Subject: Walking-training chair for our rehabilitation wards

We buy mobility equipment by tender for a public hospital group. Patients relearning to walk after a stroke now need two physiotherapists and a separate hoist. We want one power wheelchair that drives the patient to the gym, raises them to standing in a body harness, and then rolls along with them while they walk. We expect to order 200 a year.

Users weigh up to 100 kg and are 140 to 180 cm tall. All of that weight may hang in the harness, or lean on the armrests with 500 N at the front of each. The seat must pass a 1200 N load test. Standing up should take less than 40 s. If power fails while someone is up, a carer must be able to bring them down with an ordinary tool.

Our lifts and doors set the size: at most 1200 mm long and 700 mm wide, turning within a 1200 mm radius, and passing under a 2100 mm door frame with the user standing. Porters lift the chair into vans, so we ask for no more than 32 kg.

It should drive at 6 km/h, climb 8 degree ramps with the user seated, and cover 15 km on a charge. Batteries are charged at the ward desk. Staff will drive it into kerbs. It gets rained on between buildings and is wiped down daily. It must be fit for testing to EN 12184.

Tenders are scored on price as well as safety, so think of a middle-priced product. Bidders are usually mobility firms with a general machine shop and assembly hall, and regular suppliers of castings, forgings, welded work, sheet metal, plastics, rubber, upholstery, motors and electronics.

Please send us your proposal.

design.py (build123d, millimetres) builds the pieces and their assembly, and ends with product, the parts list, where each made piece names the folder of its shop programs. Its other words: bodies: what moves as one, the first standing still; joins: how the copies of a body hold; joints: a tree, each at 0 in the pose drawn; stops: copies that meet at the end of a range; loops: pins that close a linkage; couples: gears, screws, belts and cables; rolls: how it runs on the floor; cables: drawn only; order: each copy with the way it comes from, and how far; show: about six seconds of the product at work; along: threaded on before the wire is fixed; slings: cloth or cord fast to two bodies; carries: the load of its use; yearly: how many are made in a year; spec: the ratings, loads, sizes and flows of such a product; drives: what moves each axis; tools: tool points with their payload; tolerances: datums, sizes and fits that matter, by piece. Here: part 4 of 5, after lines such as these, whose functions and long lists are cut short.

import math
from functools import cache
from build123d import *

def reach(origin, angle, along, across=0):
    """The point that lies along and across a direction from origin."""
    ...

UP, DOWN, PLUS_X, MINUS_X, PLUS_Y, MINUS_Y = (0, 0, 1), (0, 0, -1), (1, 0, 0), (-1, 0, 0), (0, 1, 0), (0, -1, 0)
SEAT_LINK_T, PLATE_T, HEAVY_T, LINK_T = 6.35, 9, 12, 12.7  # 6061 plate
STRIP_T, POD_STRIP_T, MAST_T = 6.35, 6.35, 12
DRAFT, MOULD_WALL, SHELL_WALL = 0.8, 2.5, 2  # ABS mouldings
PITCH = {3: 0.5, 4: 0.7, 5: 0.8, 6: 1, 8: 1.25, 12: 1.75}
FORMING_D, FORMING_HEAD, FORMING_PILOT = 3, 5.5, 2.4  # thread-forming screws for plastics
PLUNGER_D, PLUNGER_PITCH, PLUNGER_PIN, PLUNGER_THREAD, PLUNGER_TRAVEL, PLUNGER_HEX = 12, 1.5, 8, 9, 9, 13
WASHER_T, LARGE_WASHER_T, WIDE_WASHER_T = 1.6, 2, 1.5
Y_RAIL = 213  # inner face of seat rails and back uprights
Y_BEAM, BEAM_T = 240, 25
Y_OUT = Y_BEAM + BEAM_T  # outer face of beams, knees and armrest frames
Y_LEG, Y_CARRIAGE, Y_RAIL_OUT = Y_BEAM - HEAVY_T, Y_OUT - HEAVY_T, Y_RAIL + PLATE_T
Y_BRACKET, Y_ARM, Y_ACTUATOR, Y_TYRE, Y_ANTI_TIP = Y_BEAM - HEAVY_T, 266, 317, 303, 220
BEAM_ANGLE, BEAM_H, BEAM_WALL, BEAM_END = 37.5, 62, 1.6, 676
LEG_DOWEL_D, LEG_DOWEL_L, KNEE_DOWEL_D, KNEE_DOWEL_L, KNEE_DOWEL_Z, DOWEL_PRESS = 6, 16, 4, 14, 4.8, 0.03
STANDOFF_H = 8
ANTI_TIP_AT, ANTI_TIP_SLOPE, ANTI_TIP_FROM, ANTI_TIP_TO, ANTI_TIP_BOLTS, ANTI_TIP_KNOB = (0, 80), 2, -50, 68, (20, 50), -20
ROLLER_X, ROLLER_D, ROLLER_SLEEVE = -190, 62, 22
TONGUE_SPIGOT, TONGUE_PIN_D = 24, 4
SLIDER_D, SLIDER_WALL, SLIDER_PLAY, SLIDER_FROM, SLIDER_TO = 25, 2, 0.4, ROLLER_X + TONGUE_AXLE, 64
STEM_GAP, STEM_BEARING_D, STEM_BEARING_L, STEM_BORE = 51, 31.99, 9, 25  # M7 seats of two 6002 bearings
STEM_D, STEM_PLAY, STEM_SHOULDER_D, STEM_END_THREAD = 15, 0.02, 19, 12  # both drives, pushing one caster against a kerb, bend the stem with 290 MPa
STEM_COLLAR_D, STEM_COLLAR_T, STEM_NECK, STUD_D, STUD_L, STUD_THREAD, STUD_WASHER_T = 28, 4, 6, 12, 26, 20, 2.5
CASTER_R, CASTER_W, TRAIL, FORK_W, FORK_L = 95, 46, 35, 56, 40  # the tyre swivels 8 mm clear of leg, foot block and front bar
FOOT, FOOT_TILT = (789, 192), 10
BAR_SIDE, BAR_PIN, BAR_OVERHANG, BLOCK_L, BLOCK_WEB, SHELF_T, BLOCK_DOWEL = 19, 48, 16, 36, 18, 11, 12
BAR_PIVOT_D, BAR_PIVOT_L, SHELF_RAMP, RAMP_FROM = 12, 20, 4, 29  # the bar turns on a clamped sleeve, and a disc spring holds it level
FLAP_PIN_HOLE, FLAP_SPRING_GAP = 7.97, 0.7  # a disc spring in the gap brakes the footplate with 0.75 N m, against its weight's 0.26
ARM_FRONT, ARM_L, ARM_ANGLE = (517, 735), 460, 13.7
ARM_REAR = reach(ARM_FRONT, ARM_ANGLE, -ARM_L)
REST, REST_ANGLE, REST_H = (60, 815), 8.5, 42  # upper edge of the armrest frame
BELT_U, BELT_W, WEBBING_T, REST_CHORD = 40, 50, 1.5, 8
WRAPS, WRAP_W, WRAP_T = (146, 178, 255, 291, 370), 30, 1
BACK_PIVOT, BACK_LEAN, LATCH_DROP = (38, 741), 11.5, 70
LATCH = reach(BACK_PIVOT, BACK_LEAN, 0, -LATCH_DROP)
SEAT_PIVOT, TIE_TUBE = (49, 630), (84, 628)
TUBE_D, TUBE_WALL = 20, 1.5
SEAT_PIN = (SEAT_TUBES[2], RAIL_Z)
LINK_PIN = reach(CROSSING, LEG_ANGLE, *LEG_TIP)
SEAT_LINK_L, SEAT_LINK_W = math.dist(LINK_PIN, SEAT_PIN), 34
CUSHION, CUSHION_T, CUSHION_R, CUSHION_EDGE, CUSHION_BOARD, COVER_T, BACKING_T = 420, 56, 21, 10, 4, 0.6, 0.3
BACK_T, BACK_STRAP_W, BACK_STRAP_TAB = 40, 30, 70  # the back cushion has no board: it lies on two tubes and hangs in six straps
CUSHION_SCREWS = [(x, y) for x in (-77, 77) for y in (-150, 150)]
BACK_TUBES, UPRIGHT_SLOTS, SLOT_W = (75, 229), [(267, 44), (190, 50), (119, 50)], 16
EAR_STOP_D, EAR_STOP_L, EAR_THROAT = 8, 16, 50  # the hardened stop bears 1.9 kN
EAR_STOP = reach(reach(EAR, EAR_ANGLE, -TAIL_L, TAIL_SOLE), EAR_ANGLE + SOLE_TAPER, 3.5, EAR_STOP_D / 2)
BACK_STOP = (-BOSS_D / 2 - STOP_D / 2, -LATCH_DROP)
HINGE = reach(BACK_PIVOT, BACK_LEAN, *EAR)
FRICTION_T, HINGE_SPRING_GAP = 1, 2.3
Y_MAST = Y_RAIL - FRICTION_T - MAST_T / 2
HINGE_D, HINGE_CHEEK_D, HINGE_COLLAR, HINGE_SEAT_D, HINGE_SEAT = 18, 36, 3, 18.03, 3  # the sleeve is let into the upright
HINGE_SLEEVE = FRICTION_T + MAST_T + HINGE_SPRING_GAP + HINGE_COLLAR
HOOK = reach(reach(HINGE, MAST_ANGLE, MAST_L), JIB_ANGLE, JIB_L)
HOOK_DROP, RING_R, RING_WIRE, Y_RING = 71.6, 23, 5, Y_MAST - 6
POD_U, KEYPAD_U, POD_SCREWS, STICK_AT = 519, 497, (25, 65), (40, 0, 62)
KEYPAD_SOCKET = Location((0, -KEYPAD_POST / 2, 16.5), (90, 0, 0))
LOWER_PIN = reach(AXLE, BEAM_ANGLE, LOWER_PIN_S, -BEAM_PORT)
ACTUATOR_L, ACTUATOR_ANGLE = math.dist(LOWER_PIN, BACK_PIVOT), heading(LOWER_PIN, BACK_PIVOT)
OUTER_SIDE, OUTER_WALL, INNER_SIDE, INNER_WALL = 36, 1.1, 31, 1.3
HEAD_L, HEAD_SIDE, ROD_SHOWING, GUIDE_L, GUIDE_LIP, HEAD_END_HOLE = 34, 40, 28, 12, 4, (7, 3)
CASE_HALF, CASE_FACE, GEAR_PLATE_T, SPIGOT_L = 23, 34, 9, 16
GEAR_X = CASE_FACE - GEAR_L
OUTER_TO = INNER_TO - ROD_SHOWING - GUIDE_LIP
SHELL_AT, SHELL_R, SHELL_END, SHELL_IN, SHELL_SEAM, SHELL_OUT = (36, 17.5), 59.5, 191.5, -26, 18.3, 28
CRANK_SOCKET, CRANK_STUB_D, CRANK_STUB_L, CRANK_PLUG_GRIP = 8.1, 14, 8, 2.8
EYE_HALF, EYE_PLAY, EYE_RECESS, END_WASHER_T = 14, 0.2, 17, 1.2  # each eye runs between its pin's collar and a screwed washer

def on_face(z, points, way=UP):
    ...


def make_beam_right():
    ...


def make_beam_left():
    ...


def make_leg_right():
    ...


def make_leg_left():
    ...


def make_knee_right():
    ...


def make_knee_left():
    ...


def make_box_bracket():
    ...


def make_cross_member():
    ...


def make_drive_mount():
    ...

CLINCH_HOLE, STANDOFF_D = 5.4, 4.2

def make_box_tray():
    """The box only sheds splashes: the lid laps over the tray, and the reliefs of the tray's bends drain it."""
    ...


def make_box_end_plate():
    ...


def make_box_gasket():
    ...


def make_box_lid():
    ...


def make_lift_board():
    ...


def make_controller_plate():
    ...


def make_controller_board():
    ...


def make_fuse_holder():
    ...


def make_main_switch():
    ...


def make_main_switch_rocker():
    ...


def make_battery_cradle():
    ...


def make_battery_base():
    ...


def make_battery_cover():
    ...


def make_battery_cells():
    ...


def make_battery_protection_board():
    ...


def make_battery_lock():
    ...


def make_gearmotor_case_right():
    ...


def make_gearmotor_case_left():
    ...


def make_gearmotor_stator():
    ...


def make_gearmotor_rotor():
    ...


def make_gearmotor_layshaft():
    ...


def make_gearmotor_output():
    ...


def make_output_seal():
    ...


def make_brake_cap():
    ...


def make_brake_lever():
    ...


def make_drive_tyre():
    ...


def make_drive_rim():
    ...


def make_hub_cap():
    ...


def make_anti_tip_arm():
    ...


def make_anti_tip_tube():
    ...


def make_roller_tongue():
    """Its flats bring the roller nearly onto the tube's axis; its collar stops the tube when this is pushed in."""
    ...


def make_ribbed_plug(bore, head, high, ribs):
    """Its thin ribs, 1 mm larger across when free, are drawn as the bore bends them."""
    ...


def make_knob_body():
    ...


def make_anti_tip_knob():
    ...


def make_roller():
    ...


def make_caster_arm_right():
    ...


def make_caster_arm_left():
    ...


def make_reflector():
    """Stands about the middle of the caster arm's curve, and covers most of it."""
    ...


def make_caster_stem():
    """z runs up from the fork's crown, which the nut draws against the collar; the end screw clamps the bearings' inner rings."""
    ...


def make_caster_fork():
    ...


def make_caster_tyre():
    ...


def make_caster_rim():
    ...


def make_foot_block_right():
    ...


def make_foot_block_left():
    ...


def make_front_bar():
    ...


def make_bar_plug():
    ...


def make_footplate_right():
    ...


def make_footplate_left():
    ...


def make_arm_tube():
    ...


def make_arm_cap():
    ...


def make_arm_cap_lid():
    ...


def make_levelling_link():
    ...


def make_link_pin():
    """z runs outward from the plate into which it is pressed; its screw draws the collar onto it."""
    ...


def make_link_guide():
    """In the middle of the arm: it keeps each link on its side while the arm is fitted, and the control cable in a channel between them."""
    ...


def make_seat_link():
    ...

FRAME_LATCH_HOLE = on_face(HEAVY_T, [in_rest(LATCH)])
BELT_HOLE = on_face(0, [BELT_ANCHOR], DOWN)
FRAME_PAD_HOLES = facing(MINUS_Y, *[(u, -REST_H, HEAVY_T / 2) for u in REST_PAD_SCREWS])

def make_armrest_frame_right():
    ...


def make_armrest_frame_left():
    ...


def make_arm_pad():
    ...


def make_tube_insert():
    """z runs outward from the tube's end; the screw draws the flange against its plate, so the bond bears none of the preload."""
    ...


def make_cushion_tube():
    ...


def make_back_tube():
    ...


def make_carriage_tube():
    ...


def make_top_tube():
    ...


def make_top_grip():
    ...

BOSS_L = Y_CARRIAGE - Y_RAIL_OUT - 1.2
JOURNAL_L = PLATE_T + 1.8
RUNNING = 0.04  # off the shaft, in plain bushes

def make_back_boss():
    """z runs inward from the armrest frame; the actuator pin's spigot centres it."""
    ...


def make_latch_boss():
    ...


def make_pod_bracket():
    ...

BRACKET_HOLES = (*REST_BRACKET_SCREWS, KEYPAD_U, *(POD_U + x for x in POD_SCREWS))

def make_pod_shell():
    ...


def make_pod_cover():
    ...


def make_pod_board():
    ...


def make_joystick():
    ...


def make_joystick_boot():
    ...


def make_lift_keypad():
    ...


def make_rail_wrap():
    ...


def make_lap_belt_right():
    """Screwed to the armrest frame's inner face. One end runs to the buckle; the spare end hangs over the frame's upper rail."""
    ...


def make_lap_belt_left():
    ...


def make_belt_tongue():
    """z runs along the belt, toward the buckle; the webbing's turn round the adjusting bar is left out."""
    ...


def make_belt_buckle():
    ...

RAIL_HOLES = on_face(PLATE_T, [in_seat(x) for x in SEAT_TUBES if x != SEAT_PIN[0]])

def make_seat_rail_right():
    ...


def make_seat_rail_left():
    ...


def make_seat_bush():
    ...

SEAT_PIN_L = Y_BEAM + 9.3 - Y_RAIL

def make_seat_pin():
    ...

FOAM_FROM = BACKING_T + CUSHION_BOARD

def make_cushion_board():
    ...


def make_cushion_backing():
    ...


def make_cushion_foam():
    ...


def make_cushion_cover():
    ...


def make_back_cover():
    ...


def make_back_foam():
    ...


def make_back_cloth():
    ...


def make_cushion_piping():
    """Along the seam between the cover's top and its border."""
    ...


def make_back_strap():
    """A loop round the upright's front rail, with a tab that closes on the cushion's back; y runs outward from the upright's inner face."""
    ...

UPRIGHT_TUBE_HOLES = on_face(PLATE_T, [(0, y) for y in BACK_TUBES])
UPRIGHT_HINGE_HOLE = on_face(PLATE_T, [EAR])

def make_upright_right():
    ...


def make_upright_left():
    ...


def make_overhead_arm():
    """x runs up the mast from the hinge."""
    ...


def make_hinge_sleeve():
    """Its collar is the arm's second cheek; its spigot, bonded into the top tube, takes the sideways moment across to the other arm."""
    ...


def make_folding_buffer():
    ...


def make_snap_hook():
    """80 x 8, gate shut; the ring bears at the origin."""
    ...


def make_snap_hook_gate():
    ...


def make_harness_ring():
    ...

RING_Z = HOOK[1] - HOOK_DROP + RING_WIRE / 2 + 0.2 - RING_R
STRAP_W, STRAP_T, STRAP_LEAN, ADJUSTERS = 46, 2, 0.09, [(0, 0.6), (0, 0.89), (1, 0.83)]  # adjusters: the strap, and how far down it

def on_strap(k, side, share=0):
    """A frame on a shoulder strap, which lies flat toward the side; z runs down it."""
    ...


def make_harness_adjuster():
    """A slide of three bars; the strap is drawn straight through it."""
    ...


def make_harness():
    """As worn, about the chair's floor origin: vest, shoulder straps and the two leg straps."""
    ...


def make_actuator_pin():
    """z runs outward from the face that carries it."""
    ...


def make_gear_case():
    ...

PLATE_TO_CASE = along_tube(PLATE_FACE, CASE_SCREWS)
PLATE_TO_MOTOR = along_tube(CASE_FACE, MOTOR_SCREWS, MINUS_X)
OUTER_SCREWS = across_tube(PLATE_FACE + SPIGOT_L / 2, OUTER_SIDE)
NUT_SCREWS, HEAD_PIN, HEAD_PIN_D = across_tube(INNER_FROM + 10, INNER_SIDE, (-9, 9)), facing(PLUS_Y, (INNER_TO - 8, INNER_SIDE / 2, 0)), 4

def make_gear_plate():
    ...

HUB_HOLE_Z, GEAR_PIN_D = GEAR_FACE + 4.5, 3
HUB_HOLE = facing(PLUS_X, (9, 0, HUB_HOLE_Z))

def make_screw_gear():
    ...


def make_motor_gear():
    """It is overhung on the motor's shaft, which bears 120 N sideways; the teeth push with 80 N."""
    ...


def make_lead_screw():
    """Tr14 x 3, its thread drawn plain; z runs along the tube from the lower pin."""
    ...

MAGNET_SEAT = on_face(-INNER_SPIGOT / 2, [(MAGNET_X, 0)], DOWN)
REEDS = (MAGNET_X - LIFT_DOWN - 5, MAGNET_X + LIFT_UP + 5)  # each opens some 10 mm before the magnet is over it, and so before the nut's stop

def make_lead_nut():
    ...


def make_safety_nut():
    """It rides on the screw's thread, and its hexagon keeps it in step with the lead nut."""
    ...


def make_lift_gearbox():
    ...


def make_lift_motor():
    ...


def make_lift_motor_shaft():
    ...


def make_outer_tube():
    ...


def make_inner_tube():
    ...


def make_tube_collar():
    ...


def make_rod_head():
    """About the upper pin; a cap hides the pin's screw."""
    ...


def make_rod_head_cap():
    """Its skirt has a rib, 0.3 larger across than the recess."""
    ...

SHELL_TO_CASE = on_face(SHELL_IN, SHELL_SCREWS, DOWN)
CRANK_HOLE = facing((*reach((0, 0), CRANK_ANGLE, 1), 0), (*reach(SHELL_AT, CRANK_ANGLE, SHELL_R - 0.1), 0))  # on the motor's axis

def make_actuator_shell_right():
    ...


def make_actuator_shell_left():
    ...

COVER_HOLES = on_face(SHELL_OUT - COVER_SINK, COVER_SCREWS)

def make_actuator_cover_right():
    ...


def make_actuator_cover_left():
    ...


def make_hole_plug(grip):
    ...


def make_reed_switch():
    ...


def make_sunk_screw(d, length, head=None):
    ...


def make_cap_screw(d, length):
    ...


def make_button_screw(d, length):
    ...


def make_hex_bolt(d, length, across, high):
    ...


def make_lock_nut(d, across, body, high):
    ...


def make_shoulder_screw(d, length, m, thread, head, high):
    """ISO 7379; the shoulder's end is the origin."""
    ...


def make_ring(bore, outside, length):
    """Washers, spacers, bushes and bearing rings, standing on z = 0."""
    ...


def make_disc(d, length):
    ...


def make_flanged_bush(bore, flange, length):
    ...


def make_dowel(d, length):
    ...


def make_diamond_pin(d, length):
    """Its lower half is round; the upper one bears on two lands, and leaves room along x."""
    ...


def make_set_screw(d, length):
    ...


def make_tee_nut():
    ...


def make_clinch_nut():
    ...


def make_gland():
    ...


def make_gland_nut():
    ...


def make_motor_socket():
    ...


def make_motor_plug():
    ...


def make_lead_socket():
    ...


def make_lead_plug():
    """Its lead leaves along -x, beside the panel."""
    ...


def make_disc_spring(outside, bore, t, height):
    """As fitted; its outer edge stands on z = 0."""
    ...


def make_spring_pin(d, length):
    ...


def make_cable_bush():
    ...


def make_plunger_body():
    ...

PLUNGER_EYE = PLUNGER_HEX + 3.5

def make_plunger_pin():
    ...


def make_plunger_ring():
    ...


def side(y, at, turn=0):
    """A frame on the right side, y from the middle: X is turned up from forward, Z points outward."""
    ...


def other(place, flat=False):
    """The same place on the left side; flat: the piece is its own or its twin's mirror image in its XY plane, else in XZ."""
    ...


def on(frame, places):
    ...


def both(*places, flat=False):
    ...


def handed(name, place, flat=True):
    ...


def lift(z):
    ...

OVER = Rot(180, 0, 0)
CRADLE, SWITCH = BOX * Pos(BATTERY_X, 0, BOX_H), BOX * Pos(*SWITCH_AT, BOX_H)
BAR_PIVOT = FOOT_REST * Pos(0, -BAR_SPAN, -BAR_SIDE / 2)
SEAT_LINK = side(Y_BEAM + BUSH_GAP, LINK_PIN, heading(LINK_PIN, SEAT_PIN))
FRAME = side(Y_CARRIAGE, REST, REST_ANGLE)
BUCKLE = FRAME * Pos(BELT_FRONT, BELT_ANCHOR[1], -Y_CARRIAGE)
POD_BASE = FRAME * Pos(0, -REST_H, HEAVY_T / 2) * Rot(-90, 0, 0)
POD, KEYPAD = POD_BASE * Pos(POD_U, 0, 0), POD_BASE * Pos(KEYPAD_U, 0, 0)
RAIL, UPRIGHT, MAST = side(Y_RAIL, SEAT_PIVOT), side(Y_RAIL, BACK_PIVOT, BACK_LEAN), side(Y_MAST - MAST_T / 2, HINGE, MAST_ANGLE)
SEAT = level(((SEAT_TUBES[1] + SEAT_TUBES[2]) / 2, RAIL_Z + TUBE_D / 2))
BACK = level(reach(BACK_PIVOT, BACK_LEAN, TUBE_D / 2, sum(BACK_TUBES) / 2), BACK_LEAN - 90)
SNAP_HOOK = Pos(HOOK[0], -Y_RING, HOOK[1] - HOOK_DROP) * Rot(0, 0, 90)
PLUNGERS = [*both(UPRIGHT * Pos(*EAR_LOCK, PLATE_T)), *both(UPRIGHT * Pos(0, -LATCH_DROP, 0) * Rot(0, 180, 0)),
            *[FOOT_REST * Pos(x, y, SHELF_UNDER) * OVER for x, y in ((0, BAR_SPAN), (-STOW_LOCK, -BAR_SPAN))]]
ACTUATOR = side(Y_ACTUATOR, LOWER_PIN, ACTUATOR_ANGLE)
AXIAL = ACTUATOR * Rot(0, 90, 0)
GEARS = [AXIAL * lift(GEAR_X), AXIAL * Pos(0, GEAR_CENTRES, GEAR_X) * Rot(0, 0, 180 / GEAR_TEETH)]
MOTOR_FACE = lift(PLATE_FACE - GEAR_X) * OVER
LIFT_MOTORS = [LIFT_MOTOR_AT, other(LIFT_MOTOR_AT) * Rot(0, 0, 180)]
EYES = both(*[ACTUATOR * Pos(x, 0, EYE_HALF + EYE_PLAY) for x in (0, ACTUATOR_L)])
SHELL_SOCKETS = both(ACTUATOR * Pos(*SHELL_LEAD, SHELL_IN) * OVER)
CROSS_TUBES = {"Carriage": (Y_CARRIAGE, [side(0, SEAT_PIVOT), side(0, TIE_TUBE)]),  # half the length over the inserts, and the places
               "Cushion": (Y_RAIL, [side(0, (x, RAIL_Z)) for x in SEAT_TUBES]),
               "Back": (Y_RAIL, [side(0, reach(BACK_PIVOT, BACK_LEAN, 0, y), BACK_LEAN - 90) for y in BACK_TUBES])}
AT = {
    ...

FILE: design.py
    "Latch boss": both(side(Y_CARRIAGE, LATCH) * OVER), "Latch boss screw": both(*on(FRAME, FRAME_LATCH_HOLE)),
    "Back boss": both(side(Y_CARRIAGE, BACK_PIVOT) * OVER),
    "Back pivot washer": both(side(Y_CARRIAGE - BOSS_L - JOURNAL_L, BACK_PIVOT) * OVER),
    "Back pivot screw": both(side(Y_CARRIAGE - BOSS_L - JOURNAL_L - LARGE_WASHER_T, BACK_PIVOT) * OVER),
    "Arm pad": both(FRAME * lift(HEAVY_T / 2), flat=True), "Arm pad screw": both(*on(FRAME, FRAME_PAD_HOLES)),
    **handed("Lap belt", FRAME), "Belt buckle": [BUCKLE], "Belt tongue": [BUCKLE],
    "Lap belt washer": both(FRAME * BELT_HOLE[0] * lift(WEBBING_T)), "Lap belt screw": both(FRAME * BELT_HOLE[0] * lift(WEBBING_T + WIDE_WASHER_T)),
    "Pod bracket": [POD_BASE * lift(-POD_STRIP_T)],
    "Pod bracket screw": on(POD_BASE, on_face(-POD_STRIP_T, [(u, 0) for u in BRACKET_HOLES], DOWN)),
    "Pod shell": [POD], "Pod cover": [POD], "Pod board": [POD * Pos(100, 0, 70)],
    "Joystick": [POD * Pos(*STICK_AT)], "Joystick boot": [POD * Pos(*STICK_AT)],
    "Lift keypad": [KEYPAD], "Keypad socket": [KEYPAD * KEYPAD_SOCKET], "Keypad plug": [KEYPAD * KEYPAD_SOCKET],
    "Rail wrap": both(*[FRAME * Pos(u, REST_CHORD / 2 - REST_H, HEAVY_T / 2) for u in WRAPS]),
    "Folding buffer": both(side(Y_MAST - MAST_T / 2, SEAT_PIVOT)),
    # seat
    **handed("Seat rail", RAIL),
    "Seat rail screw": both(*on(RAIL, RAIL_HOLES)),
    "Seat bush": both(RAIL),
    "Seat pin": both(side(Y_RAIL, SEAT_PIN)), "Seat pin washer": both(side(Y_RAIL + SEAT_PIN_L, SEAT_PIN)),
    "Seat pin screw": both(side(Y_RAIL + SEAT_PIN_L + WASHER_T, SEAT_PIN)),
    "Seat link": both(SEAT_LINK),
    "Seat link upper bush": both(SEAT_LINK * OVER), "Seat link lower bush": both(SEAT_LINK * Pos(SEAT_LINK_L, 0, 0) * OVER),
    "Seat link screw": both(side(Y_BEAM, LINK_PIN)),
    "Cushion backing": [SEAT], "Cushion board": [SEAT * lift(BACKING_T)], "Cushion foam": [SEAT], "Cushion cover": [SEAT],
    "Cushion piping": [SEAT, BACK * lift(BACK_T - CUSHION_T)],
    "Tee nut": on(SEAT, on_face(FOAM_FROM, CUSHION_SCREWS)), "Cushion screw": on(SEAT, on_face(-TUBE_D, CUSHION_SCREWS, DOWN)),
    # backrest and overhead arms
    **handed("Upright", UPRIGHT),
    "Back foam": [BACK], "Back cover": [BACK], "Back cloth": [BACK],
    "Back tube screw": both(*on(UPRIGHT, UPRIGHT_TUBE_HOLES)),
    "Back bush": both(UPRIGHT * lift(PLATE_T)),
    "Back stop": both(UPRIGHT * Pos(*BACK_STOP)), "Overhead stop": both(UPRIGHT * Pos(*EAR_STOP, PLATE_T) * OVER),
    "Back strap": both(*[UPRIGHT * Pos(0, y, 0) * Rot(90, 0, 0) for y, _ in UPRIGHT_SLOTS], flat=True),
    "Top tube": [side(0, HINGE)], "Top grip": [side(0, HINGE)],
    "Hinge sleeve": both(side(Y_RAIL - HINGE_SLEEVE, HINGE)), "Hinge screw": both(*on(UPRIGHT, UPRIGHT_HINGE_HOLE)),
    "Overhead arm": [MAST, other(MAST * lift(MAST_T), True)],
    "Overhead bush": both(MAST), "Hinge spring": both(MAST * OVER), "Hinge friction washer": both(MAST * lift(MAST_T)),
    "Plunger body": PLUNGERS, "Plunger pin": PLUNGERS,
    "Plunger ring": [at * lift(PLUNGER_EYE) * Rot(hang, 0, 0) for at, hang in zip(PLUNGERS, (0, 180, 0, 180, -90, -90))],
    "Snap hook": both(SNAP_HOOK), "Snap hook gate": both(SNAP_HOOK),
    "Harness ring": both(side(Y_RING, (HOOK[0], RING_Z))), "Harness": [Pos()],
    "Harness adjuster": [on_strap(k, way, share) for way in (-1, 1) for k, share in ADJUSTERS],
    # actuators
    "Actuator pin": both(side(Y_OUT, LOWER_PIN), side(Y_OUT, BACK_PIVOT)),
    "Lower pin washer": both(side(Y_BEAM, LOWER_PIN) * OVER), "Lower pin screw": both(side(Y_BEAM - LARGE_WASHER_T, LOWER_PIN) * OVER),
    "Gear case": both(ACTUATOR, flat=True),
    "Gear case bush": both(ACTUATOR * lift(12.5 - EYE_HALF) * OVER, ACTUATOR * lift(EYE_HALF - 12.5)),
    "Eye washer": EYES, "Eye screw": [at * lift(END_WASHER_T) for at in EYES],
    "Thrust bearing housing washer": both(AXIAL * lift(GEAR_X - 7)), "Thrust bearing shaft washer": both(AXIAL * lift(GEAR_X - 3.4)),
    "Gear plate": both(ACTUATOR, flat=True),
    "Gear plate screw": both(*on(ACTUATOR, PLATE_TO_CASE)), "Lift motor screw": both(*on(ACTUATOR, PLATE_TO_MOTOR)),
    "Screw bearing outer ring": both(AXIAL * lift(CASE_FACE + 7) * OVER), "Screw bearing inner ring": both(AXIAL * lift(CASE_FACE + 7) * OVER),
    "Screw gear": both(GEARS[0]), "Screw gear pin": both(GEARS[0] * HUB_HOLE[0] * lift(-1)),
    "Motor gear": both(GEARS[1]), "Gear set screw": both(GEARS[1] * HUB_HOLE[0]),
    "Lift gearbox": LIFT_MOTORS, "Lift motor": LIFT_MOTORS, "Lift motor shaft": both(GEARS[1] * MOTOR_FACE),
    "Lead screw": both(AXIAL), "Lead nut": both(ACTUATOR), "Safety nut": both(ACTUATOR),
    "Nut magnet": both(ACTUATOR * MAGNET_SEAT[0] * lift(-3.2)),
    "Outer tube": both(ACTUATOR), "Outer tube screw": both(*on(ACTUATOR, OUTER_SCREWS)),
    "Tube collar": both(AXIAL * lift(OUTER_TO)),
    "Limit switch": both(*[ACTUATOR * Pos(x, 0, -OUTER_SIDE / 2) * OVER for x in REEDS]),
    "Inner tube": both(ACTUATOR), "Lead nut screw": both(*on(ACTUATOR, NUT_SCREWS)), "Rod head pin": both(ACTUATOR * HEAD_PIN[0] * lift(0.5)),
    "Rod head": both(ACTUATOR * Pos(ACTUATOR_L, 0, 0)),
    "Rod head cap": both(ACTUATOR * Pos(ACTUATOR_L, 0, HEAD_SIDE / 2)),
    **handed("Actuator shell", ACTUATOR), **handed("Actuator cover", ACTUATOR),
    "Shell screw": both(*on(ACTUATOR, SHELL_TO_CASE)), "Cover screw": both(*on(ACTUATOR, COVER_HOLES)),
    "Hole plug": both(ACTUATOR * lift(SHELL_OUT)), "Crank plug": both(*on(ACTUATOR, CRANK_HOLE)),
    "Actuator socket": SHELL_SOCKETS, "Actuator plug": SHELL_SOCKETS,
}


if __name__ == "__main__":
    assembly = Compound(children=[
        *[at * make_beam_right() for at in AT["Beam right"]],  # Beam right
        *[at * make_beam_left() for at in AT["Beam left"]],  # Beam left
        *[at * make_leg_right() for at in AT["Leg right"]],  # Leg right
        *[at * make_leg_left() for at in AT["Leg left"]],  # Leg left
        *[at * make_knee_right() for at in AT["Knee right"]],  # Knee right
        *[at * make_knee_left() for at in AT["Knee left"]],  # Knee left
        *[at * make_box_bracket() for at in AT["Box bracket"]],  # Box bracket
        *[at * make_cross_member() for at in AT["Cross member"]],  # Cross member
        *[at * make_drive_mount() for at in AT["Drive mount"]],  # Drive mount
        *[at * make_cable_bush() for at in AT["Cable bush"]],  # Cable bush
        *[at * make_sunk_screw(6, 25) for at in AT["Leg screw"]],  # Leg screw
        *[at * make_dowel(LEG_DOWEL_D, LEG_DOWEL_L) for at in AT["Leg dowel"]],  # Leg dowel
        *[at * make_diamond_pin(LEG_DOWEL_D, LEG_DOWEL_L) for at in AT["Leg diamond pin"]],  # Leg diamond pin
        *[at * make_cap_screw(6, 25) for at in AT["Knee screw"]],  # Knee screw
        *[at * make_dowel(KNEE_DOWEL_D, KNEE_DOWEL_L) for at in AT["Knee dowel"]],  # Knee dowel
        *[at * make_diamond_pin(KNEE_DOWEL_D, KNEE_DOWEL_L) for at in AT["Knee diamond pin"]],  # Knee diamond pin
        *[at * make_sunk_screw(6, 25) for at in AT["Bracket screw"]],  # Bracket screw
        *[at * make_sunk_screw(5, 25) for at in AT["Member screw"]],  # Member screw
        *[at * make_sunk_screw(6, 25) for at in AT["Mount screw"]],  # Mount screw
        *[at * make_box_tray() for at in AT["Box tray"]],  # Box tray
        *[at * make_box_lid() for at in AT["Box lid"]],  # Box lid
        *[at * make_box_end_plate() for at in AT["Box end plate"]],  # Box end plate
        *[at * make_box_gasket() for at in AT["Box gasket"]],  # Box gasket
        *[at * make_button_screw(5, 10) for at in AT["Tray screw"]],  # Tray screw
        *[at * make_clinch_nut() for at in AT["Tray nut"]],  # Tray nut
        *[at * make_button_screw(4, 8) for at in AT["Lid screw"]],  # Lid screw
        *[at * make_clinch_nut() for at in AT["Lid nut"]],  # Lid nut
        *[at * make_ring(3, STANDOFF_D, STANDOFF_H) for at in AT["Standoff"]],  # Standoff
        *[at * make_gland() for at in AT["Gland"]],  # Gland
        *[at * make_gland_nut() for at in AT["Gland nut"]],  # Gland nut
        *[at * make_motor_socket() for at in AT["Motor socket"]],  # Motor socket
        *[at * make_motor_plug() for at in AT["Motor plug"]],  # Motor plug
        *[at * make_controller_plate() for at in AT["Controller plate"]],  # Controller plate
        *[at * make_controller_board() for at in AT["Controller board"]],  # Controller board
        *[at * make_lift_board() for at in AT["Lift board"]],  # Lift board
        *[at * make_fuse_holder() for at in AT["Fuse holder"]],  # Fuse holder
        *[at * make_button_screw(3, 8) for at in AT["Board screw"]],  # Board screw
        *[at * make_main_switch() for at in AT["Main switch"]],  # Main switch
        *[at * make_main_switch_rocker() for at in AT["Main switch rocker"]],  # Main switch rocker
        *[at * make_battery_cradle() for at in AT["Battery cradle"]],  # Battery cradle
        *[at * make_sunk_screw(4, 16) for at in AT["Cradle screw"]],  # Cradle screw
        *[at * make_battery_base() for at in AT["Battery base"]],  # Battery base
        *[at * make_battery_cover() for at in AT["Battery cover"]],  # Battery cover
        *[at * make_battery_cells() for at in AT["Battery cells"]],  # Battery cells
        *[at * make_battery_protection_board() for at in AT["Battery protection board"]],  # Battery protection board
        *[at * make_battery_lock() for at in AT["Battery lock"]],  # Battery lock
        *[at * make_gearmotor_case_right() for at in AT["Gearmotor case right"]],  # Gearmotor case right
        *[at * make_gearmotor_case_left() for at in AT["Gearmotor case left"]],  # Gearmotor case left
        *[at * make_gearmotor_stator() for at in AT["Gearmotor stator"]],  # Gearmotor stator
        *[at * make_gearmotor_rotor() for at in AT["Gearmotor rotor"]],  # Gearmotor rotor
        *[at * make_gearmotor_layshaft() for at in AT["Gearmotor layshaft"]],  # Gearmotor layshaft
        *[at * make_gearmotor_output() for at in AT["Gearmotor output"]],  # Gearmotor output
        *[at * make_ring(10.04, 26, 8) for at in AT["Rotor rear bearing"]],  # Rotor rear bearing
        *[at * make_ring(10.04, 19, 5) for at in AT["Rotor front bearing"]],  # Rotor front bearing
        *[at * make_ring(17.04, 35, 10) for at in AT["Output bearing"]],  # Output bearing
        *[at * make_output_seal() for at in AT["Output seal"]],  # Output seal
        *[at * make_ring(10.2, 56, 25) for at in AT["Brake"]],  # Brake
        *[at * make_brake_cap() for at in AT["Brake cap"]],  # Brake cap
        *[at * make_brake_lever() for at in AT["Brake lever"]],  # Brake lever
        *[at * make_sunk_screw(6, 20) for at in AT["Gearmotor screw"]],  # Gearmotor screw
        *[at * make_drive_rim() for at in AT["Drive rim"]],  # Drive rim
        *[at * make_drive_tyre() for at in AT["Drive tyre"]],  # Drive tyre
        *[at * make_hub_cap() for at in AT["Hub cap"]],  # Hub cap
        *[at * make_ring(13, 24, 2.5) for at in AT["Hub washer"]],  # Hub washer
        *[at * make_lock_nut(12, 18, 10.8, 14.4) for at in AT["Hub nut"]],  # Hub nut
        *[at * make_anti_tip_arm() for at in AT["Anti-tip arm"]],  # Anti-tip arm
        *[at * make_sunk_screw(6, 16) for at in AT["Anti-tip screw"]],  # Anti-tip screw
        *[at * make_anti_tip_tube() for at in AT["Anti-tip tube"]],  # Anti-tip tube
        *[at * make_ribbed_plug(SLIDER_D - 2 * SLIDER_WALL, SLIDER_D, 3, 4) for at in AT["Tube plug"]],  # Tube plug
        *[at * make_roller_tongue() for at in AT["Roller tongue"]],  # Roller tongue
        *[at * make_spring_pin(TONGUE_PIN_D, 24) for at in AT["Tongue pin"]],  # Tongue pin
        *[at * make_knob_body() for at in AT["Knob body"]],  # Knob body
        *[at * make_anti_tip_knob() for at in AT["Anti-tip knob"]],  # Anti-tip knob
        *[at * make_roller() for at in AT["Roller"]],  # Roller
        *[at * make_ring(6.2, 10, ROLLER_SLEEVE) for at in AT["Roller sleeve"]],  # Roller sleeve
        *[at * make_ring(6.4, 25, WIDE_WASHER_T) for at in AT["Roller washer"]],  # Roller washer
        *[at * make_button_screw(6, 40) for at in AT["Roller bolt"]],  # Roller bolt
        *[at * make_lock_nut(6, 10, 5.2, 7) for at in AT["Roller nut"]],  # Roller nut
        *[at * make_caster_arm_right() for at in AT["Caster arm right"]],  # Caster arm right
        *[at * make_caster_arm_left() for at in AT["Caster arm left"]],  # Caster arm left
        *[at * make_sunk_screw(6, 25) for at in AT["Caster arm screw"]],  # Caster arm screw
        *[at * make_reflector() for at in AT["Reflector"]],  # Reflector
        *[at * make_ring(20.6, 32, STEM_BEARING_L) for at in AT["Stem bearing outer ring"]],  # Stem bearing outer ring

        *[at * make_ring(STEM_D, 20.4, STEM_BEARING_L) for at in AT["Stem bearing inner ring"]],  # Stem bearing inner ring
        *[at * make_ring(15.2, 19, STEM_GAP) for at in AT["Stem sleeve"]],  # Stem sleeve
        *[at * make_caster_stem() for at in AT["Caster stem"]],  # Caster stem
        *[at * make_ring(13, 24, STUD_WASHER_T) for at in AT["Crown washer"]],  # Crown washer
        *[at * make_lock_nut(12, 18, 10.8, 14.4) for at in AT["Stem nut"]],  # Stem nut
        *[at * make_ring(6.4, 18, WASHER_T) for at in AT["Stem washer"]],  # Stem washer
        *[at * make_button_screw(6, 12) for at in AT["Stem screw"]],  # Stem screw
        *[at * make_ribbed_plug(32, 36, 3, 2) for at in AT["Stem cap"]],  # Stem cap
        *[at * make_caster_fork() for at in AT["Caster fork"]],  # Caster fork
        *[at * make_caster_rim() for at in AT["Caster rim"]],  # Caster rim
        *[at * make_caster_tyre() for at in AT["Caster tyre"]],  # Caster tyre
        *[at * make_ring(12.7, 22, 7) for at in AT["Hub bearing outer ring"]],  # Hub bearing outer ring
        *[at * make_ring(8, 12.5, 7) for at in AT["Hub bearing inner ring"]],  # Hub bearing inner ring
        *[at * make_ring(8.2, 12, (FORK_W - CASTER_W) / 2) for at in AT["Axle spacer"]],  # Axle spacer
        *[at * make_ring(8.2, 12, 32) for at in AT["Axle sleeve"]],  # Axle sleeve
        *[at * make_hex_bolt(8, 80, 13, 5.3) for at in AT["Axle bolt"]],  # Axle bolt
        *[at * make_lock_nut(8, 13, 6.8, 9.2) for at in AT["Axle nut"]],  # Axle nut
        *[at * make_foot_block_right() for at in AT["Foot block right"]],  # Foot block right
        *[at * make_foot_block_left() for at in AT["Foot block left"]],  # Foot block left
        *[at * make_sunk_screw(6, 30) for at in AT["Foot block screw"]],  # Foot block screw
        *[at * make_dowel(5, 14) for at in AT["Foot block dowel"]],  # Foot block dowel
        *[at * make_dowel(5, 20) for at in AT["Bar stop"]],  # Bar stop
        *[at * make_front_bar() for at in AT["Front bar"]],  # Front bar
        *[at * make_bar_plug() for at in AT["Bar plug"]],  # Bar plug
        *[at * make_ring(6.2, BAR_PIVOT_D - RUNNING, BAR_PIVOT_L) for at in AT["Bar sleeve"]],  # Bar sleeve
        *[at * make_button_screw(6, 35) for at in AT["Bar pivot screw"]],  # Bar pivot screw
        *[at * make_ring(6.4, 18, WASHER_T) for at in AT["Bar washer"]],  # Bar washer
        *[at * make_disc_spring(25, 12.2, 0.7, BAR_PIVOT_L - BAR_SIDE) for at in AT["Bar spring"]],  # Bar spring
        *[at * make_footplate_right() for at in AT["Footplate right"]],  # Footplate right
        *[at * make_footplate_left() for at in AT["Footplate left"]],  # Footplate left
        *[at * make_disc_spring(18, 8.2, 0.5, FLAP_SPRING_GAP) for at in AT["Footplate spring"]],  # Footplate spring
        *[at * make_dowel(8, 100) for at in AT["Footplate pin"]],  # Footplate pin
        *[at * make_arm_tube() for at in AT["Arm tube"]],  # Arm tube
        *[at * make_arm_cap() for at in AT["Arm cap"]],  # Arm cap
        *[at * make_arm_cap_lid() for at in AT["Arm cap lid"]],  # Arm cap lid
        *[at * make_sunk_screw(FORMING_D, 8, FORMING_HEAD) for at in AT["Arm inner screw"]],  # Arm inner screw
        *[at * make_sunk_screw(FORMING_D, 8, FORMING_HEAD) for at in AT["Arm outer screw"]],  # Arm outer screw
        *[at * make_sunk_screw(FORMING_D, 10, FORMING_HEAD) for at in AT["Arm lid screw"]],  # Arm lid screw
        *[at * make_link_guide() for at in AT["Link guide"]],  # Link guide
        *[at * make_sunk_screw(FORMING_D, 10, FORMING_HEAD) for at in AT["Link guide screw"]],  # Link guide screw
        *[at * make_levelling_link() for at in AT["Levelling link"]],  # Levelling link
        *[at * make_flanged_bush(12, 20, 12) for at in AT["Link bush"]],  # Link bush
        *[at * make_link_pin() for at in AT["Link pin"]],  # Link pin
        *[at * make_button_screw(8, 40) for at in AT["Knee link screw"]],  # Knee link screw
        *[at * make_button_screw(8, 40) for at in AT["Carriage link screw"]],  # Carriage link screw
        *[at * make_lock_nut(8, 13, 6.8, 6.8) for at in AT["Carriage link nut"]],  # Carriage link nut
        *[at * make_shoulder_screw(10, 16, 8, 13, 16, 7) for at in AT["Arm pivot screw"]],  # Arm pivot screw
        *[at * make_armrest_frame_right() for at in AT["Armrest frame right"]],  # Armrest frame right
        *[at * make_armrest_frame_left() for at in AT["Armrest frame left"]],  # Armrest frame left
        *[at * make_carriage_tube() for at in AT["Carriage tube"]],  # Carriage tube
        *[at * make_tube_insert() for at in AT["Tube insert"]],  # Tube insert
        *[at * make_sunk_screw(6, 30) for at in AT["Carriage screw"]],  # Carriage screw
        *[at * make_latch_boss() for at in AT["Latch boss"]],  # Latch boss
        *[at * make_sunk_screw(8, 25) for at in AT["Latch boss screw"]],  # Latch boss screw
        *[at * make_back_boss() for at in AT["Back boss"]],  # Back boss
        *[at * make_ring(8.4, 24, LARGE_WASHER_T) for at in AT["Back pivot washer"]],  # Back pivot washer
        *[at * make_cap_screw(8, 45) for at in AT["Back pivot screw"]],  # Back pivot screw
        *[at * make_arm_pad() for at in AT["Arm pad"]],  # Arm pad
        *[at * make_cap_screw(5, 50) for at in AT["Arm pad screw"]],  # Arm pad screw
        *[at * make_lap_belt_right() for at in AT["Lap belt right"]],  # Lap belt right
        *[at * make_lap_belt_left() for at in AT["Lap belt left"]],  # Lap belt left
        *[at * make_belt_buckle() for at in AT["Belt buckle"]],  # Belt buckle
        *[at * make_belt_tongue() for at in AT["Belt tongue"]],  # Belt tongue
        *[at * make_ring(6.4, 25, WIDE_WASHER_T) for at in AT["Lap belt washer"]],  # Lap belt washer
        *[at * make_button_screw(6, 14) for at in AT["Lap belt screw"]],  # Lap belt screw
        *[at * make_pod_bracket() for at in AT["Pod bracket"]],  # Pod bracket
        *[at * make_button_screw(5, 14) for at in AT["Pod bracket screw"]],  # Pod bracket screw
        *[at * make_pod_shell() for at in AT["Pod shell"]],  # Pod shell
        *[at * make_pod_cover() for at in AT["Pod cover"]],  # Pod cover
        *[at * make_pod_board() for at in AT["Pod board"]],  # Pod board
        *[at * make_joystick() for at in AT["Joystick"]],  # Joystick
        *[at * make_joystick_boot() for at in AT["Joystick boot"]],  # Joystick boot
        *[at * make_lift_keypad() for at in AT["Lift keypad"]],  # Lift keypad
        *[at * make_lead_socket() for at in AT["Keypad socket"]],  # Keypad socket
        *[at * make_lead_plug() for at in AT["Keypad plug"]],  # Keypad plug
        *[at * make_rail_wrap() for at in AT["Rail wrap"]],  # Rail wrap
        *[at * make_folding_buffer() for at in AT["Folding buffer"]],  # Folding buffer
        *[at * make_seat_rail_right() for at in AT["Seat rail right"]],  # Seat rail right
        *[at * make_seat_rail_left() for at in AT["Seat rail left"]],  # Seat rail left
        *[at * make_cushion_tube() for at in AT["Cushion tube"]],  # Cushion tube
        *[at * make_sunk_screw(6, 25) for at in AT["Seat rail screw"]],  # Seat rail screw
        *[at * make_seat_bush() for at in AT["Seat bush"]],  # Seat bush
        *[at * make_seat_pin() for at in AT["Seat pin"]],  # Seat pin
        *[at * make_ring(6.4, 18, WASHER_T) for at in AT["Seat pin washer"]],  # Seat pin washer
        *[at * make_cap_screw(6, 55) for at in AT["Seat pin screw"]],  # Seat pin screw
        *[at * make_seat_link() for at in AT["Seat link"]],  # Seat link
        *[at * make_flanged_bush(10, 18, 9) for at in AT["Seat link upper bush"]],  # Seat link upper bush
        *[at * make_flanged_bush(12, 20, 9) for at in AT["Seat link lower bush"]],  # Seat link lower bush
        *[at * make_shoulder_screw(10, 10, 8, 13, 16, 7) for at in AT["Seat link screw"]],  # Seat link screw
        *[at * make_cushion_board() for at in AT["Cushion board"]],  # Cushion board
        *[at * make_cushion_foam() for at in AT["Cushion foam"]],  # Cushion foam
        *[at * make_cushion_cover() for at in AT["Cushion cover"]],  # Cushion cover
        *[at * make_cushion_piping() for at in AT["Cushion piping"]],  # Cushion piping
        *[at * make_cushion_backing() for at in AT["Cushion backing"]],  # Cushion backing
        *[at * make_tee_nut() for at in AT["Tee nut"]],  # Tee nut
        *[at * make_button_screw(4, 25) for at in AT["Cushion screw"]],  # Cushion screw
        *[at * make_upright_right() for at in AT["Upright right"]],  # Upright right
        *[at * make_upright_left() for at in AT["Upright left"]],  # Upright left
        *[at * make_sunk_screw(6, 25) for at in AT["Back tube screw"]],  # Back tube screw
        *[at * make_flanged_bush(15, 23, 9) for at in AT["Back bush"]],  # Back bush
        *[at * make_dowel(5, 20) for at in AT["Back stop"]],  # Back stop
        *[at * make_dowel(EAR_STOP_D, EAR_STOP_L) for at in AT["Overhead stop"]],  # Overhead stop
        *[at * make_back_tube() for at in AT["Back tube"]],  # Back tube
        *[at * make_back_foam() for at in AT["Back foam"]],  # Back foam
        *[at * make_back_cover() for at in AT["Back cover"]],  # Back cover
        *[at * make_back_cloth() for at in AT["Back cloth"]],  # Back cloth
        *[at * make_back_strap() for at in AT["Back strap"]],  # Back strap
        *[at * make_top_tube() for at in AT["Top tube"]],  # Top tube
        *[at * make_top_grip() for at in AT["Top grip"]],  # Top grip
        *[at * make_hinge_sleeve() for at in AT["Hinge sleeve"]],  # Hinge sleeve
        *[at * make_sunk_screw(8, 25) for at in AT["Hinge screw"]],  # Hinge screw
        *[at * make_overhead_arm() for at in AT["Overhead arm"]],  # Overhead arm
        *[at * make_ring(HINGE_D, HINGE_D + 2, MAST_T) for at in AT["Overhead bush"]],  # Overhead bush
        *[at * make_disc_spring(35.5, 18.3, 2, HINGE_SPRING_GAP) for at in AT["Hinge spring"]],  # Hinge spring
        *[at * make_ring(HINGE_D + 0.2, HINGE_CHEEK_D, FRICTION_T) for at in AT["Hinge friction washer"]],  # Hinge friction washer
        *[at * make_plunger_body() for at in AT["Plunger body"]],  # Plunger body
        *[at * make_plunger_pin() for at in AT["Plunger pin"]],  # Plunger pin
        *[at * make_plunger_ring() for at in AT["Plunger ring"]],  # Plunger ring
        *[at * make_snap_hook() for at in AT["Snap hook"]],  # Snap hook
        *[at * make_snap_hook_gate() for at in AT["Snap hook gate"]],  # Snap hook gate
        *[at * make_harness_ring() for at in AT["Harness ring"]],  # Harness ring
        *[at * make_harness() for at in AT["Harness"]],  # Harness
        *[at * make_harness_adjuster() for at in AT["Harness adjuster"]],  # Harness adjuster
        *[at * make_actuator_pin() for at in AT["Actuator pin"]],  # Actuator pin
        *[at * make_ring(8.4, 24, LARGE_WASHER_T) for at in AT["Lower pin washer"]],  # Lower pin washer
        *[at * make_button_screw(8, 16) for at in AT["Lower pin screw"]],  # Lower pin screw
        *[at * make_gear_case() for at in AT["Gear case"]],  # Gear case
        *[at * make_ring(12, 14, 12) for at in AT["Gear case bush"]],  # Gear case bush
        *[at * make_ring(5.3, 15, END_WASHER_T) for at in AT["Eye washer"]],  # Eye washer
        *[at * make_button_screw(5, 10) for at in AT["Eye screw"]],  # Eye screw
        *[at * make_ring(8.2, 22, 3.5) for at in AT["Thrust bearing housing washer"]],  # Thrust bearing housing washer
        *[at * make_ring(8, 21.6, 3.4) for at in AT["Thrust bearing shaft washer"]],  # Thrust bearing shaft washer
        *[at * make_gear_plate() for at in AT["Gear plate"]],  # Gear plate
        *[at * make_sunk_screw(3, 14) for at in AT["Gear plate screw"]],  # Gear plate screw
        *[at * make_sunk_screw(4, 16) for at in AT["Lift motor screw"]],  # Lift motor screw
        *[at * make_ring(12.7, 22, 7) for at in AT["Screw bearing outer ring"]],  # Screw bearing outer ring
        *[at * make_ring(8, 12.5, 7) for at in AT["Screw bearing inner ring"]],  # Screw bearing inner ring
        *[at * make_screw_gear() for at in AT["Screw gear"]],  # Screw gear
        *[at * make_spring_pin(GEAR_PIN_D, 16) for at in AT["Screw gear pin"]],  # Screw gear pin
        *[at * make_motor_gear() for at in AT["Motor gear"]],  # Motor gear
        *[at * make_set_screw(4, 6) for at in AT["Gear set screw"]],  # Gear set screw
        *[at * make_lift_gearbox() for at in AT["Lift gearbox"]],  # Lift gearbox
        *[at * make_lift_motor() for at in AT["Lift motor"]],  # Lift motor
        *[at * make_lift_motor_shaft() for at in AT["Lift motor shaft"]],  # Lift motor shaft
        *[at * make_lead_screw() for at in AT["Lead screw"]],  # Lead screw
        *[at * make_lead_nut() for at in AT["Lead nut"]],  # Lead nut
        *[at * make_safety_nut() for at in AT["Safety nut"]],  # Safety nut
        *[at * make_disc(6, 3) for at in AT["Nut magnet"]],  # Nut magnet
        *[at * make_outer_tube() for at in AT["Outer tube"]],  # Outer tube
        *[at * make_button_screw(4, 8) for at in AT["Outer tube screw"]],  # Outer tube screw
        *[at * make_tube_collar() for at in AT["Tube collar"]],  # Tube collar
        *[at * make_reed_switch() for at in AT["Limit switch"]],  # Limit switch
        *[at * make_inner_tube() for at in AT["Inner tube"]],  # Inner tube
        *[at * make_sunk_screw(FORMING_D, 10, FORMING_HEAD) for at in AT["Lead nut screw"]],  # Lead nut screw
        *[at * make_spring_pin(HEAD_PIN_D, 32) for at in AT["Rod head pin"]],  # Rod head pin
        *[at * make_rod_head() for at in AT["Rod head"]],  # Rod head
        *[at * make_rod_head_cap() for at in AT["Rod head cap"]],  # Rod head cap
        *[at * make_actuator_shell_right() for at in AT["Actuator shell right"]],  # Actuator shell right
        *[at * make_actuator_shell_left() for at in AT["Actuator shell left"]],  # Actuator shell left
        *[at * make_actuator_cover_right() for at in AT["Actuator cover right"]],  # Actuator cover right
        *[at * make_actuator_cover_left() for at in AT["Actuator cover left"]],  # Actuator cover left
        *[at * make_sunk_screw(4, 10) for at in AT["Shell screw"]],  # Shell screw
        *[at * make_sunk_screw(FORMING_D, 20, FORMING_HEAD) for at in AT["Cover screw"]],  # Cover screw
        *[at * make_hole_plug(SHELL_WALL) for at in AT["Hole plug"]],  # Hole plug
        *[at * make_hole_plug(CRANK_PLUG_GRIP) for at in AT["Crank plug"]],  # Crank plug
        *[at * make_lead_socket() for at in AT["Actuator socket"]],  # Actuator socket
        *[at * make_lead_plug() for at in AT["Actuator plug"]],  # Actuator plug
    ])


# ================================================================ the product
ALU, SECTION, SHEET, STAINLESS = "aluminium 6061-T6", "aluminium 6063-T6", "aluminium 5052-H32", "stainless steel 303"
PIN_STEEL = "alloy steel 42CrMo4"  # bar bought quenched and tempered, yield 750 MPa
SILVER, BLACK, PLATED = "aluminium", "black plastic", "nickel-plated steel"
GEARMOTOR = "brushless wheelchair gear motor 24 V 250 W with Hall sensors, 32:1 gearbox and spring brake, left and right pair"
CONTROLLER = "wheelchair drive controller 24 V, 2 x 35 A brushless, with brake outputs, speed-limit input, supply relay and switched 12 A outlet"
BATTERY = "lithium-ion battery 25.2 V 15.6 Ah with protection board, thermistor, charging jack and key lock"
MAIN_SWITCH = "lit rocker switch 31 x 25, IP65, cut-out 28.5 x 22, 2-pole, 16 A, 24 V"
POD_UNIT = "wheelchair joystick pod 24 V with power, speed and horn keys"
DRIVE_WHEEL, CASTER_WHEEL = "wheelchair drive wheel 10 in, alloy rim, hollow tyre, keyed 17 mm hub", "caster wheel 190 x 46, solid tyre, seats for 608 bearings"
PLUNGER, SNAP_HOOK_UNIT = "ring-pull index plunger M12x1.5, pin 8, travel 9", "steel carabiner 80 x 8 with sprung gate, 12 kN"
KNOB_PLUNGER = "mini index plunger M10x1 for thin walls, pin 6, travel 7, knob 28"
LAP_BELT = "wheelchair lap belt of 50 mm webbing, with steel push-button buckle and adjusting tongue, 3 kN"
LIFT_MOTOR = "planetary gear motor 42 mm, 24 V, 200 rpm, 1.5 N m, encoder"
LEAD_SCREW = "lead screw set Tr14 x 3, rolled, with machined and cross-drilled end, end stop, square acetal nut and bronze safety nut, greased"
HARNESS = "gait-training harness of padded cloth and webbing with two welded rings, 100 kg"
THRUST_BEARING = "thrust ball bearing F8-22M, 8 x 22 x 7"
BUSH_STRIP = "mild steel strip with sintered bronze and PTFE lining"
GLAND = "nylon gland M16 x 1.5 for cables of 4.5 to 10 mm, IP68"
MOTOR_CONNECTOR = "sealed motor connector, 3 poles of 35 A and 7 of 2 A: M16 panel socket and keyed, latching plug"
LEAD_CONNECTOR = "sealed 8-pole connector, 5 A: snap-in panel socket and keyed, latching angled plug"
RIGHT, LEFT = HANDS = ("right", "left")


def made(name, material=ALU, finish=SILVER):
    return {name: {"folder": name.lower().replace(" ", "_").replace("-", "_"), "material": material, "finish": finish}}


def bought(what, material, finish, grams, **more):
    return {"bought": what, "material": material, "finish": finish, "grams": grams, **more}


def thread(male, d, start, end, pitch=None):
    return {"male": male, "d": d, "pitch": pitch or PITCH[d], "from": list(start), "to": list(end)}


def tapped(places, m, depth, flip=1):
    return [thread(False, m, *[(p.X, p.Y, flip * p.Z) for p in (at.position, (at * lift(-depth)).position)]) for at in places]


def forming_screw(length):
    return bought(f"countersunk thread-forming screw {FORMING_D} x {length}", "steel", "zinc steel", round(0.1 + length / 25, 1),
                  threads=[thread(True, FORMING_D, (0, 0, -1.3), (0, 0, -length), -1.1)])


def flanged_bush(d, length):
    return bought(f"flanged composite bush {d} x {d + 2} x {length}, flange {d + 8}", BUSH_STRIP, "tin-plated steel", round(d * length / 27, 1))


def disc_spring(sizes, grams):
    return bought(f"disc spring {sizes}", "spring steel 51CrV4", "zinc steel", grams)


def hardened_dowel(d, length):
    return bought(f"hardened dowel pin {d} m6 x {length}, steel, ISO 8734", "hardened steel, 60 HRC", "ground steel", round(d * d * length / 162, 1))


def diamond_pin(d, length):
    return bought(f"hardened diamond locating pin {d} m6 x {length}, steel, straight, relieved over half its length", "hardened steel, 60 HRC", "ground steel",
                  round(d * d * length / 206, 1))


def bright(what):
    return {"bought": what, "finish": "zinc steel"}


def shoulder_screw(d, length, m, long, grams):
    return bought(f"shoulder screw {d} x {length}, M{m}, ISO 7379, 12.9", "alloy steel", "blackened steel", grams,
                  threads=[thread(True, m, (0, 0, 0), (0, 0, -long))])


def every(*names):
    return [f"{name}-{k + 1}" for name in names for k in range(len(AT[name]))]


def of(hand, *names):
    """The copies on one side; (name, k) is the k-th of that side."""
    found = []
    for name in names:
        if isinstance(name, tuple):
            found.append(of(hand, name[0])[name[1]])
        elif f"{name} {hand}" in AT:
            found += every(f"{name} {hand}")
        else:
            half = len(AT[name]) // 2
            found += every(name)[half:] if hand == LEFT else every(name)[:half]
    return found


def pair(*names):
    return of(RIGHT, *names) + of(LEFT, *names)


def place(copy):
    name, number = copy.rsplit("-", 1)
    return AT[name][int(number) - 1]


def axis_of(at):
    return [round(v, 6) for v in Plane(at).z_dir]


def point(hand, y, at):
    return [at[0], y if hand == LEFT else -y, at[1]]


def toward(angle):
    """A direction in the side view, turned up from forward."""
    x, z = reach((0, 0), angle, 1)
    return [x, 0, z]


def outward(hand):
    return PLUS_Y if hand == LEFT else MINUS_Y


def inward(hand):
    return MINUS_Y if hand == LEFT else PLUS_Y


def put(copies, travel, way=None):
    """Steps that bring the copies in from one way, or each along its own axis."""
    steps = {}
    for copy in copies:
        steps.setdefault(tuple(way or axis_of(place(copy))), []).append(copy)
    return [{"put": found, "from": list(start), "travel": travel} for start, found in steps.items()]


def group(name, first, *steps):
    return [{"group": name, "steps": [{"put": first}, *[step for some in steps for step in some]]}]


def fit(name, travel, way):
    return put([f"@{name}"], travel, way)


def plunger(k):
    return [f"Plunger {part}-{k}" for part in ("body", "pin", "ring")]


def hinge(name, base, moves, at, axis=PLUS_Y, **more):
    return {"name": name, "type": "hinge", "on": base, "moves": moves, "at": list(at), "axis": list(axis), **more}


def slide(name, base, moves, at, axis, travel, **more):
    return {"name": name, "type": "slide", "on": base, "moves": moves, "at": list(at), "axis": list(axis), "range": travel, **more}


def loop(first, second, at):
    return {"between": [first, second], "at": at, "axis": list(PLUS_Y)}


BEAM_WAY, BOX_UP, FOOT_UP = toward(BEAM_ANGLE), toward(BEAM_ANGLE + 90), toward(FOOT_TILT + 90)
ROD_WAY, ROD_BACK, TUBE_OUT = toward(ACTUATOR_ANGLE), toward(ACTUATOR_ANGLE + 180), toward(ANTI_TIP_SLOPE + 180)
GEARMOTOR_FIXED = ("Gearmotor case", "Gearmotor stator", "Rotor rear bearing", "Rotor front bearing", "Output bearing", "Output seal", "Brake", "Brake cap",
                   "Brake lever")
BATTERY_PACK = every("Battery base", "Battery cover", "Battery cells", "Battery protection board")
BELT_PARTS = pair("Lap belt") + every("Belt buckle", "Belt tongue")
POD_PARTS = every("Pod shell", "Pod cover", "Pod board", "Joystick boot")
CUSHION_TUBES = every("Cushion tube")
INSERTS = {tube: every("Tube insert")[2 * k:2 * k + 2] for k, tube in enumerate(every(*[f"{name} tube" for name in CROSS_TUBES]))}
LATCHES = {"right overhead pin": 1, "left overhead pin": 2, "right back pin": 3, "left back pin": 4, "bar pin": 5, "stow pin": 6}
PULLED, LOWERED, RAISED = PLUNGER_TRAVEL, 1.5, 57.5

bodies = {
    "base": every("Cross member"),
    "battery": BATTERY_PACK, "battery lock": every("Battery lock"),
    "front bar": every("Front bar", "Bar plug"),
    "carriage": [*every("Carriage tube", "Carriage screw", "Latch boss", "Latch boss screw", "Back boss", "Back pivot washer", "Back pivot screw"),
                 *every("Carriage link screw", "Carriage link nut", "Arm pad", "Arm pad screw", "Rail wrap", "Folding buffer"),
                 *BELT_PARTS, *every("Lap belt washer", "Lap belt screw"),
                 *every("Pod bracket", "Pod bracket screw", "Lift keypad", "Keypad socket", "Keypad plug"),
                 *pair("Armrest frame", ("Actuator pin", 1), ("Eye washer", 1), ("Eye screw", 1), ("Arm pivot screw", 1), ("Link pin", 2), ("Link pin", 3)),
                 *POD_PARTS],
    "joystick": every("Joystick"),
    "seat": [*pair("Seat rail", "Seat rail screw", "Seat bush", "Seat pin", "Seat pin washer", "Seat pin screw"),
             *CUSHION_TUBES, *every("Cushion board", "Cushion foam", "Cushion cover", "Cushion backing", "Cushion screw", "Tee nut"), "Cushion piping-1"],
    "backrest": [*pair("Upright", "Back tube screw", "Back bush", "Back stop", "Overhead stop", "Back strap", "Hinge sleeve", "Hinge screw"),
                 *every("Top tube", "Top grip", "Hinge friction washer"), *every("Plunger body")[:4],
                 *every("Back tube", "Back foam", "Back cover", "Back cloth"), "Cushion piping-2"],
    **{name: plunger(k)[1:] for name, k in LATCHES.items()},
}
for body in bodies.values():
    body += [insert for copy in body for insert in INSERTS.get(copy, ())]
# Backrest, overhead arms and front bar stand on stop pins and are locked by plungers. Unlocked, arms and bar stay where they are put by their disc springs.
joints = [
    hinge("right lift arm", "base", "right lift arm", point(RIGHT, Y_ARM, ARM_FRONT), range=[-LOWERED, RAISED]),
    hinge("carriage", "right lift arm", "carriage", point(RIGHT, Y_ARM, ARM_REAR), range=[-RAISED, LOWERED]),
    hinge("left lift arm", "base", "left lift arm", point(LEFT, Y_ARM, ARM_FRONT), range=[-LOWERED, RAISED]),
    hinge("seat", "carriage", "seat", point(RIGHT, 0, SEAT_PIVOT), range=[-5, 92]),
    hinge("backrest", "carriage", "backrest", point(RIGHT, 0, BACK_PIVOT), range=[0, 78], after={"right back pin": PULLED, "left back pin": PULLED},
          holds_by="hand"),
    {"name": "joystick", "type": "ball", "on": "carriage", "moves": "joystick", "at": list(AT["Joystick"][0].position), "axis": axis_of(POD), "range": [-18, 18],
     "holds_by": ["Joystick-1", "Joystick boot-1"]},
    hinge("front bar", "base", "front bar", BAR_PIVOT.position, axis_of(BAR_PIVOT), range=[0, 90],
          after={"bar pin": PULLED, "stow pin": PULLED, "right footplate": 90, "left footplate": 90}, holds_by=["Bar spring-1", "Front bar-1"]),
    slide("battery", "base", "battery", CRADLE.position, PLUS_Y, [0, 360], comes_out=True, after={"battery lock": 6.5}),
    slide("battery lock", "battery", "battery lock", AT["Battery lock"][0].position, BOX_UP, [0, 6.5], holds_by=["Battery lock-1", "Battery base-1"]),
    *[slide(name, "backrest" if k <= 4 else "base", name, PLUNGERS[k - 1].position, axis_of(PLUNGERS[k - 1]), [0, PULLED], holds_by=plunger(k)[:2])
      for name, k in LATCHES.items()],
]
loops, couples, drives = [loop("left lift arm", "carriage", point(LEFT, Y_ARM, ARM_REAR))], [], []
joins = [*[[c, "Box tray-1", "press"] for c in every("Tray nut", "Standoff")], *[[c, "Box lid-1", "press"] for c in every("Lid nut")],
         *[[*of(hand, "Box gasket", "Box end plate"), "glue"] for hand in HANDS], ["Main switch-1", "Box lid-1", "snap"],
         *[[c, tube, "glue"] for tube, inserts in INSERTS.items() for c in inserts],  # two-part epoxy
         *[[c, "Carriage tube-1", "glue"] for c in every("Folding buffer")], ["Keypad socket-1", "Lift keypad-1", "snap"],
         ["Cushion piping-1", "Cushion cover-1", "sew"], ["Cushion piping-2", "Back cover-1", "sew"],
         ["Top grip-1", "Top tube-1", "press"], ["Bar pivot screw-1", "Foot block right-1", "glue"],  # thread-locker
         *[[c, "Front bar-1", "press"] for c in every("Bar plug")],
         *[[c, "Battery base-1", "glue"] for c in BATTERY_PACK[1:]],  # the pack comes closed by its maker's screws
         *[[c, "Cushion board-1", "press"] for c in every("Tee nut")],
         ["Cushion foam-1", "Cushion board-1", "glue"], ["Cushion cover-1", "Cushion foam-1", "glue"], ["Cushion backing-1", "Cushion cover-1", "sew"],
         ["Back cover-1", "Back foam-1", "glue"], *[[c, "Back cover-1", "sew"] for c in every("Back cloth", "Back strap")],
         *[[c, *of(hand, "Upright"), "tie"] for hand in HANDS for c in of(hand, "Back strap")]]
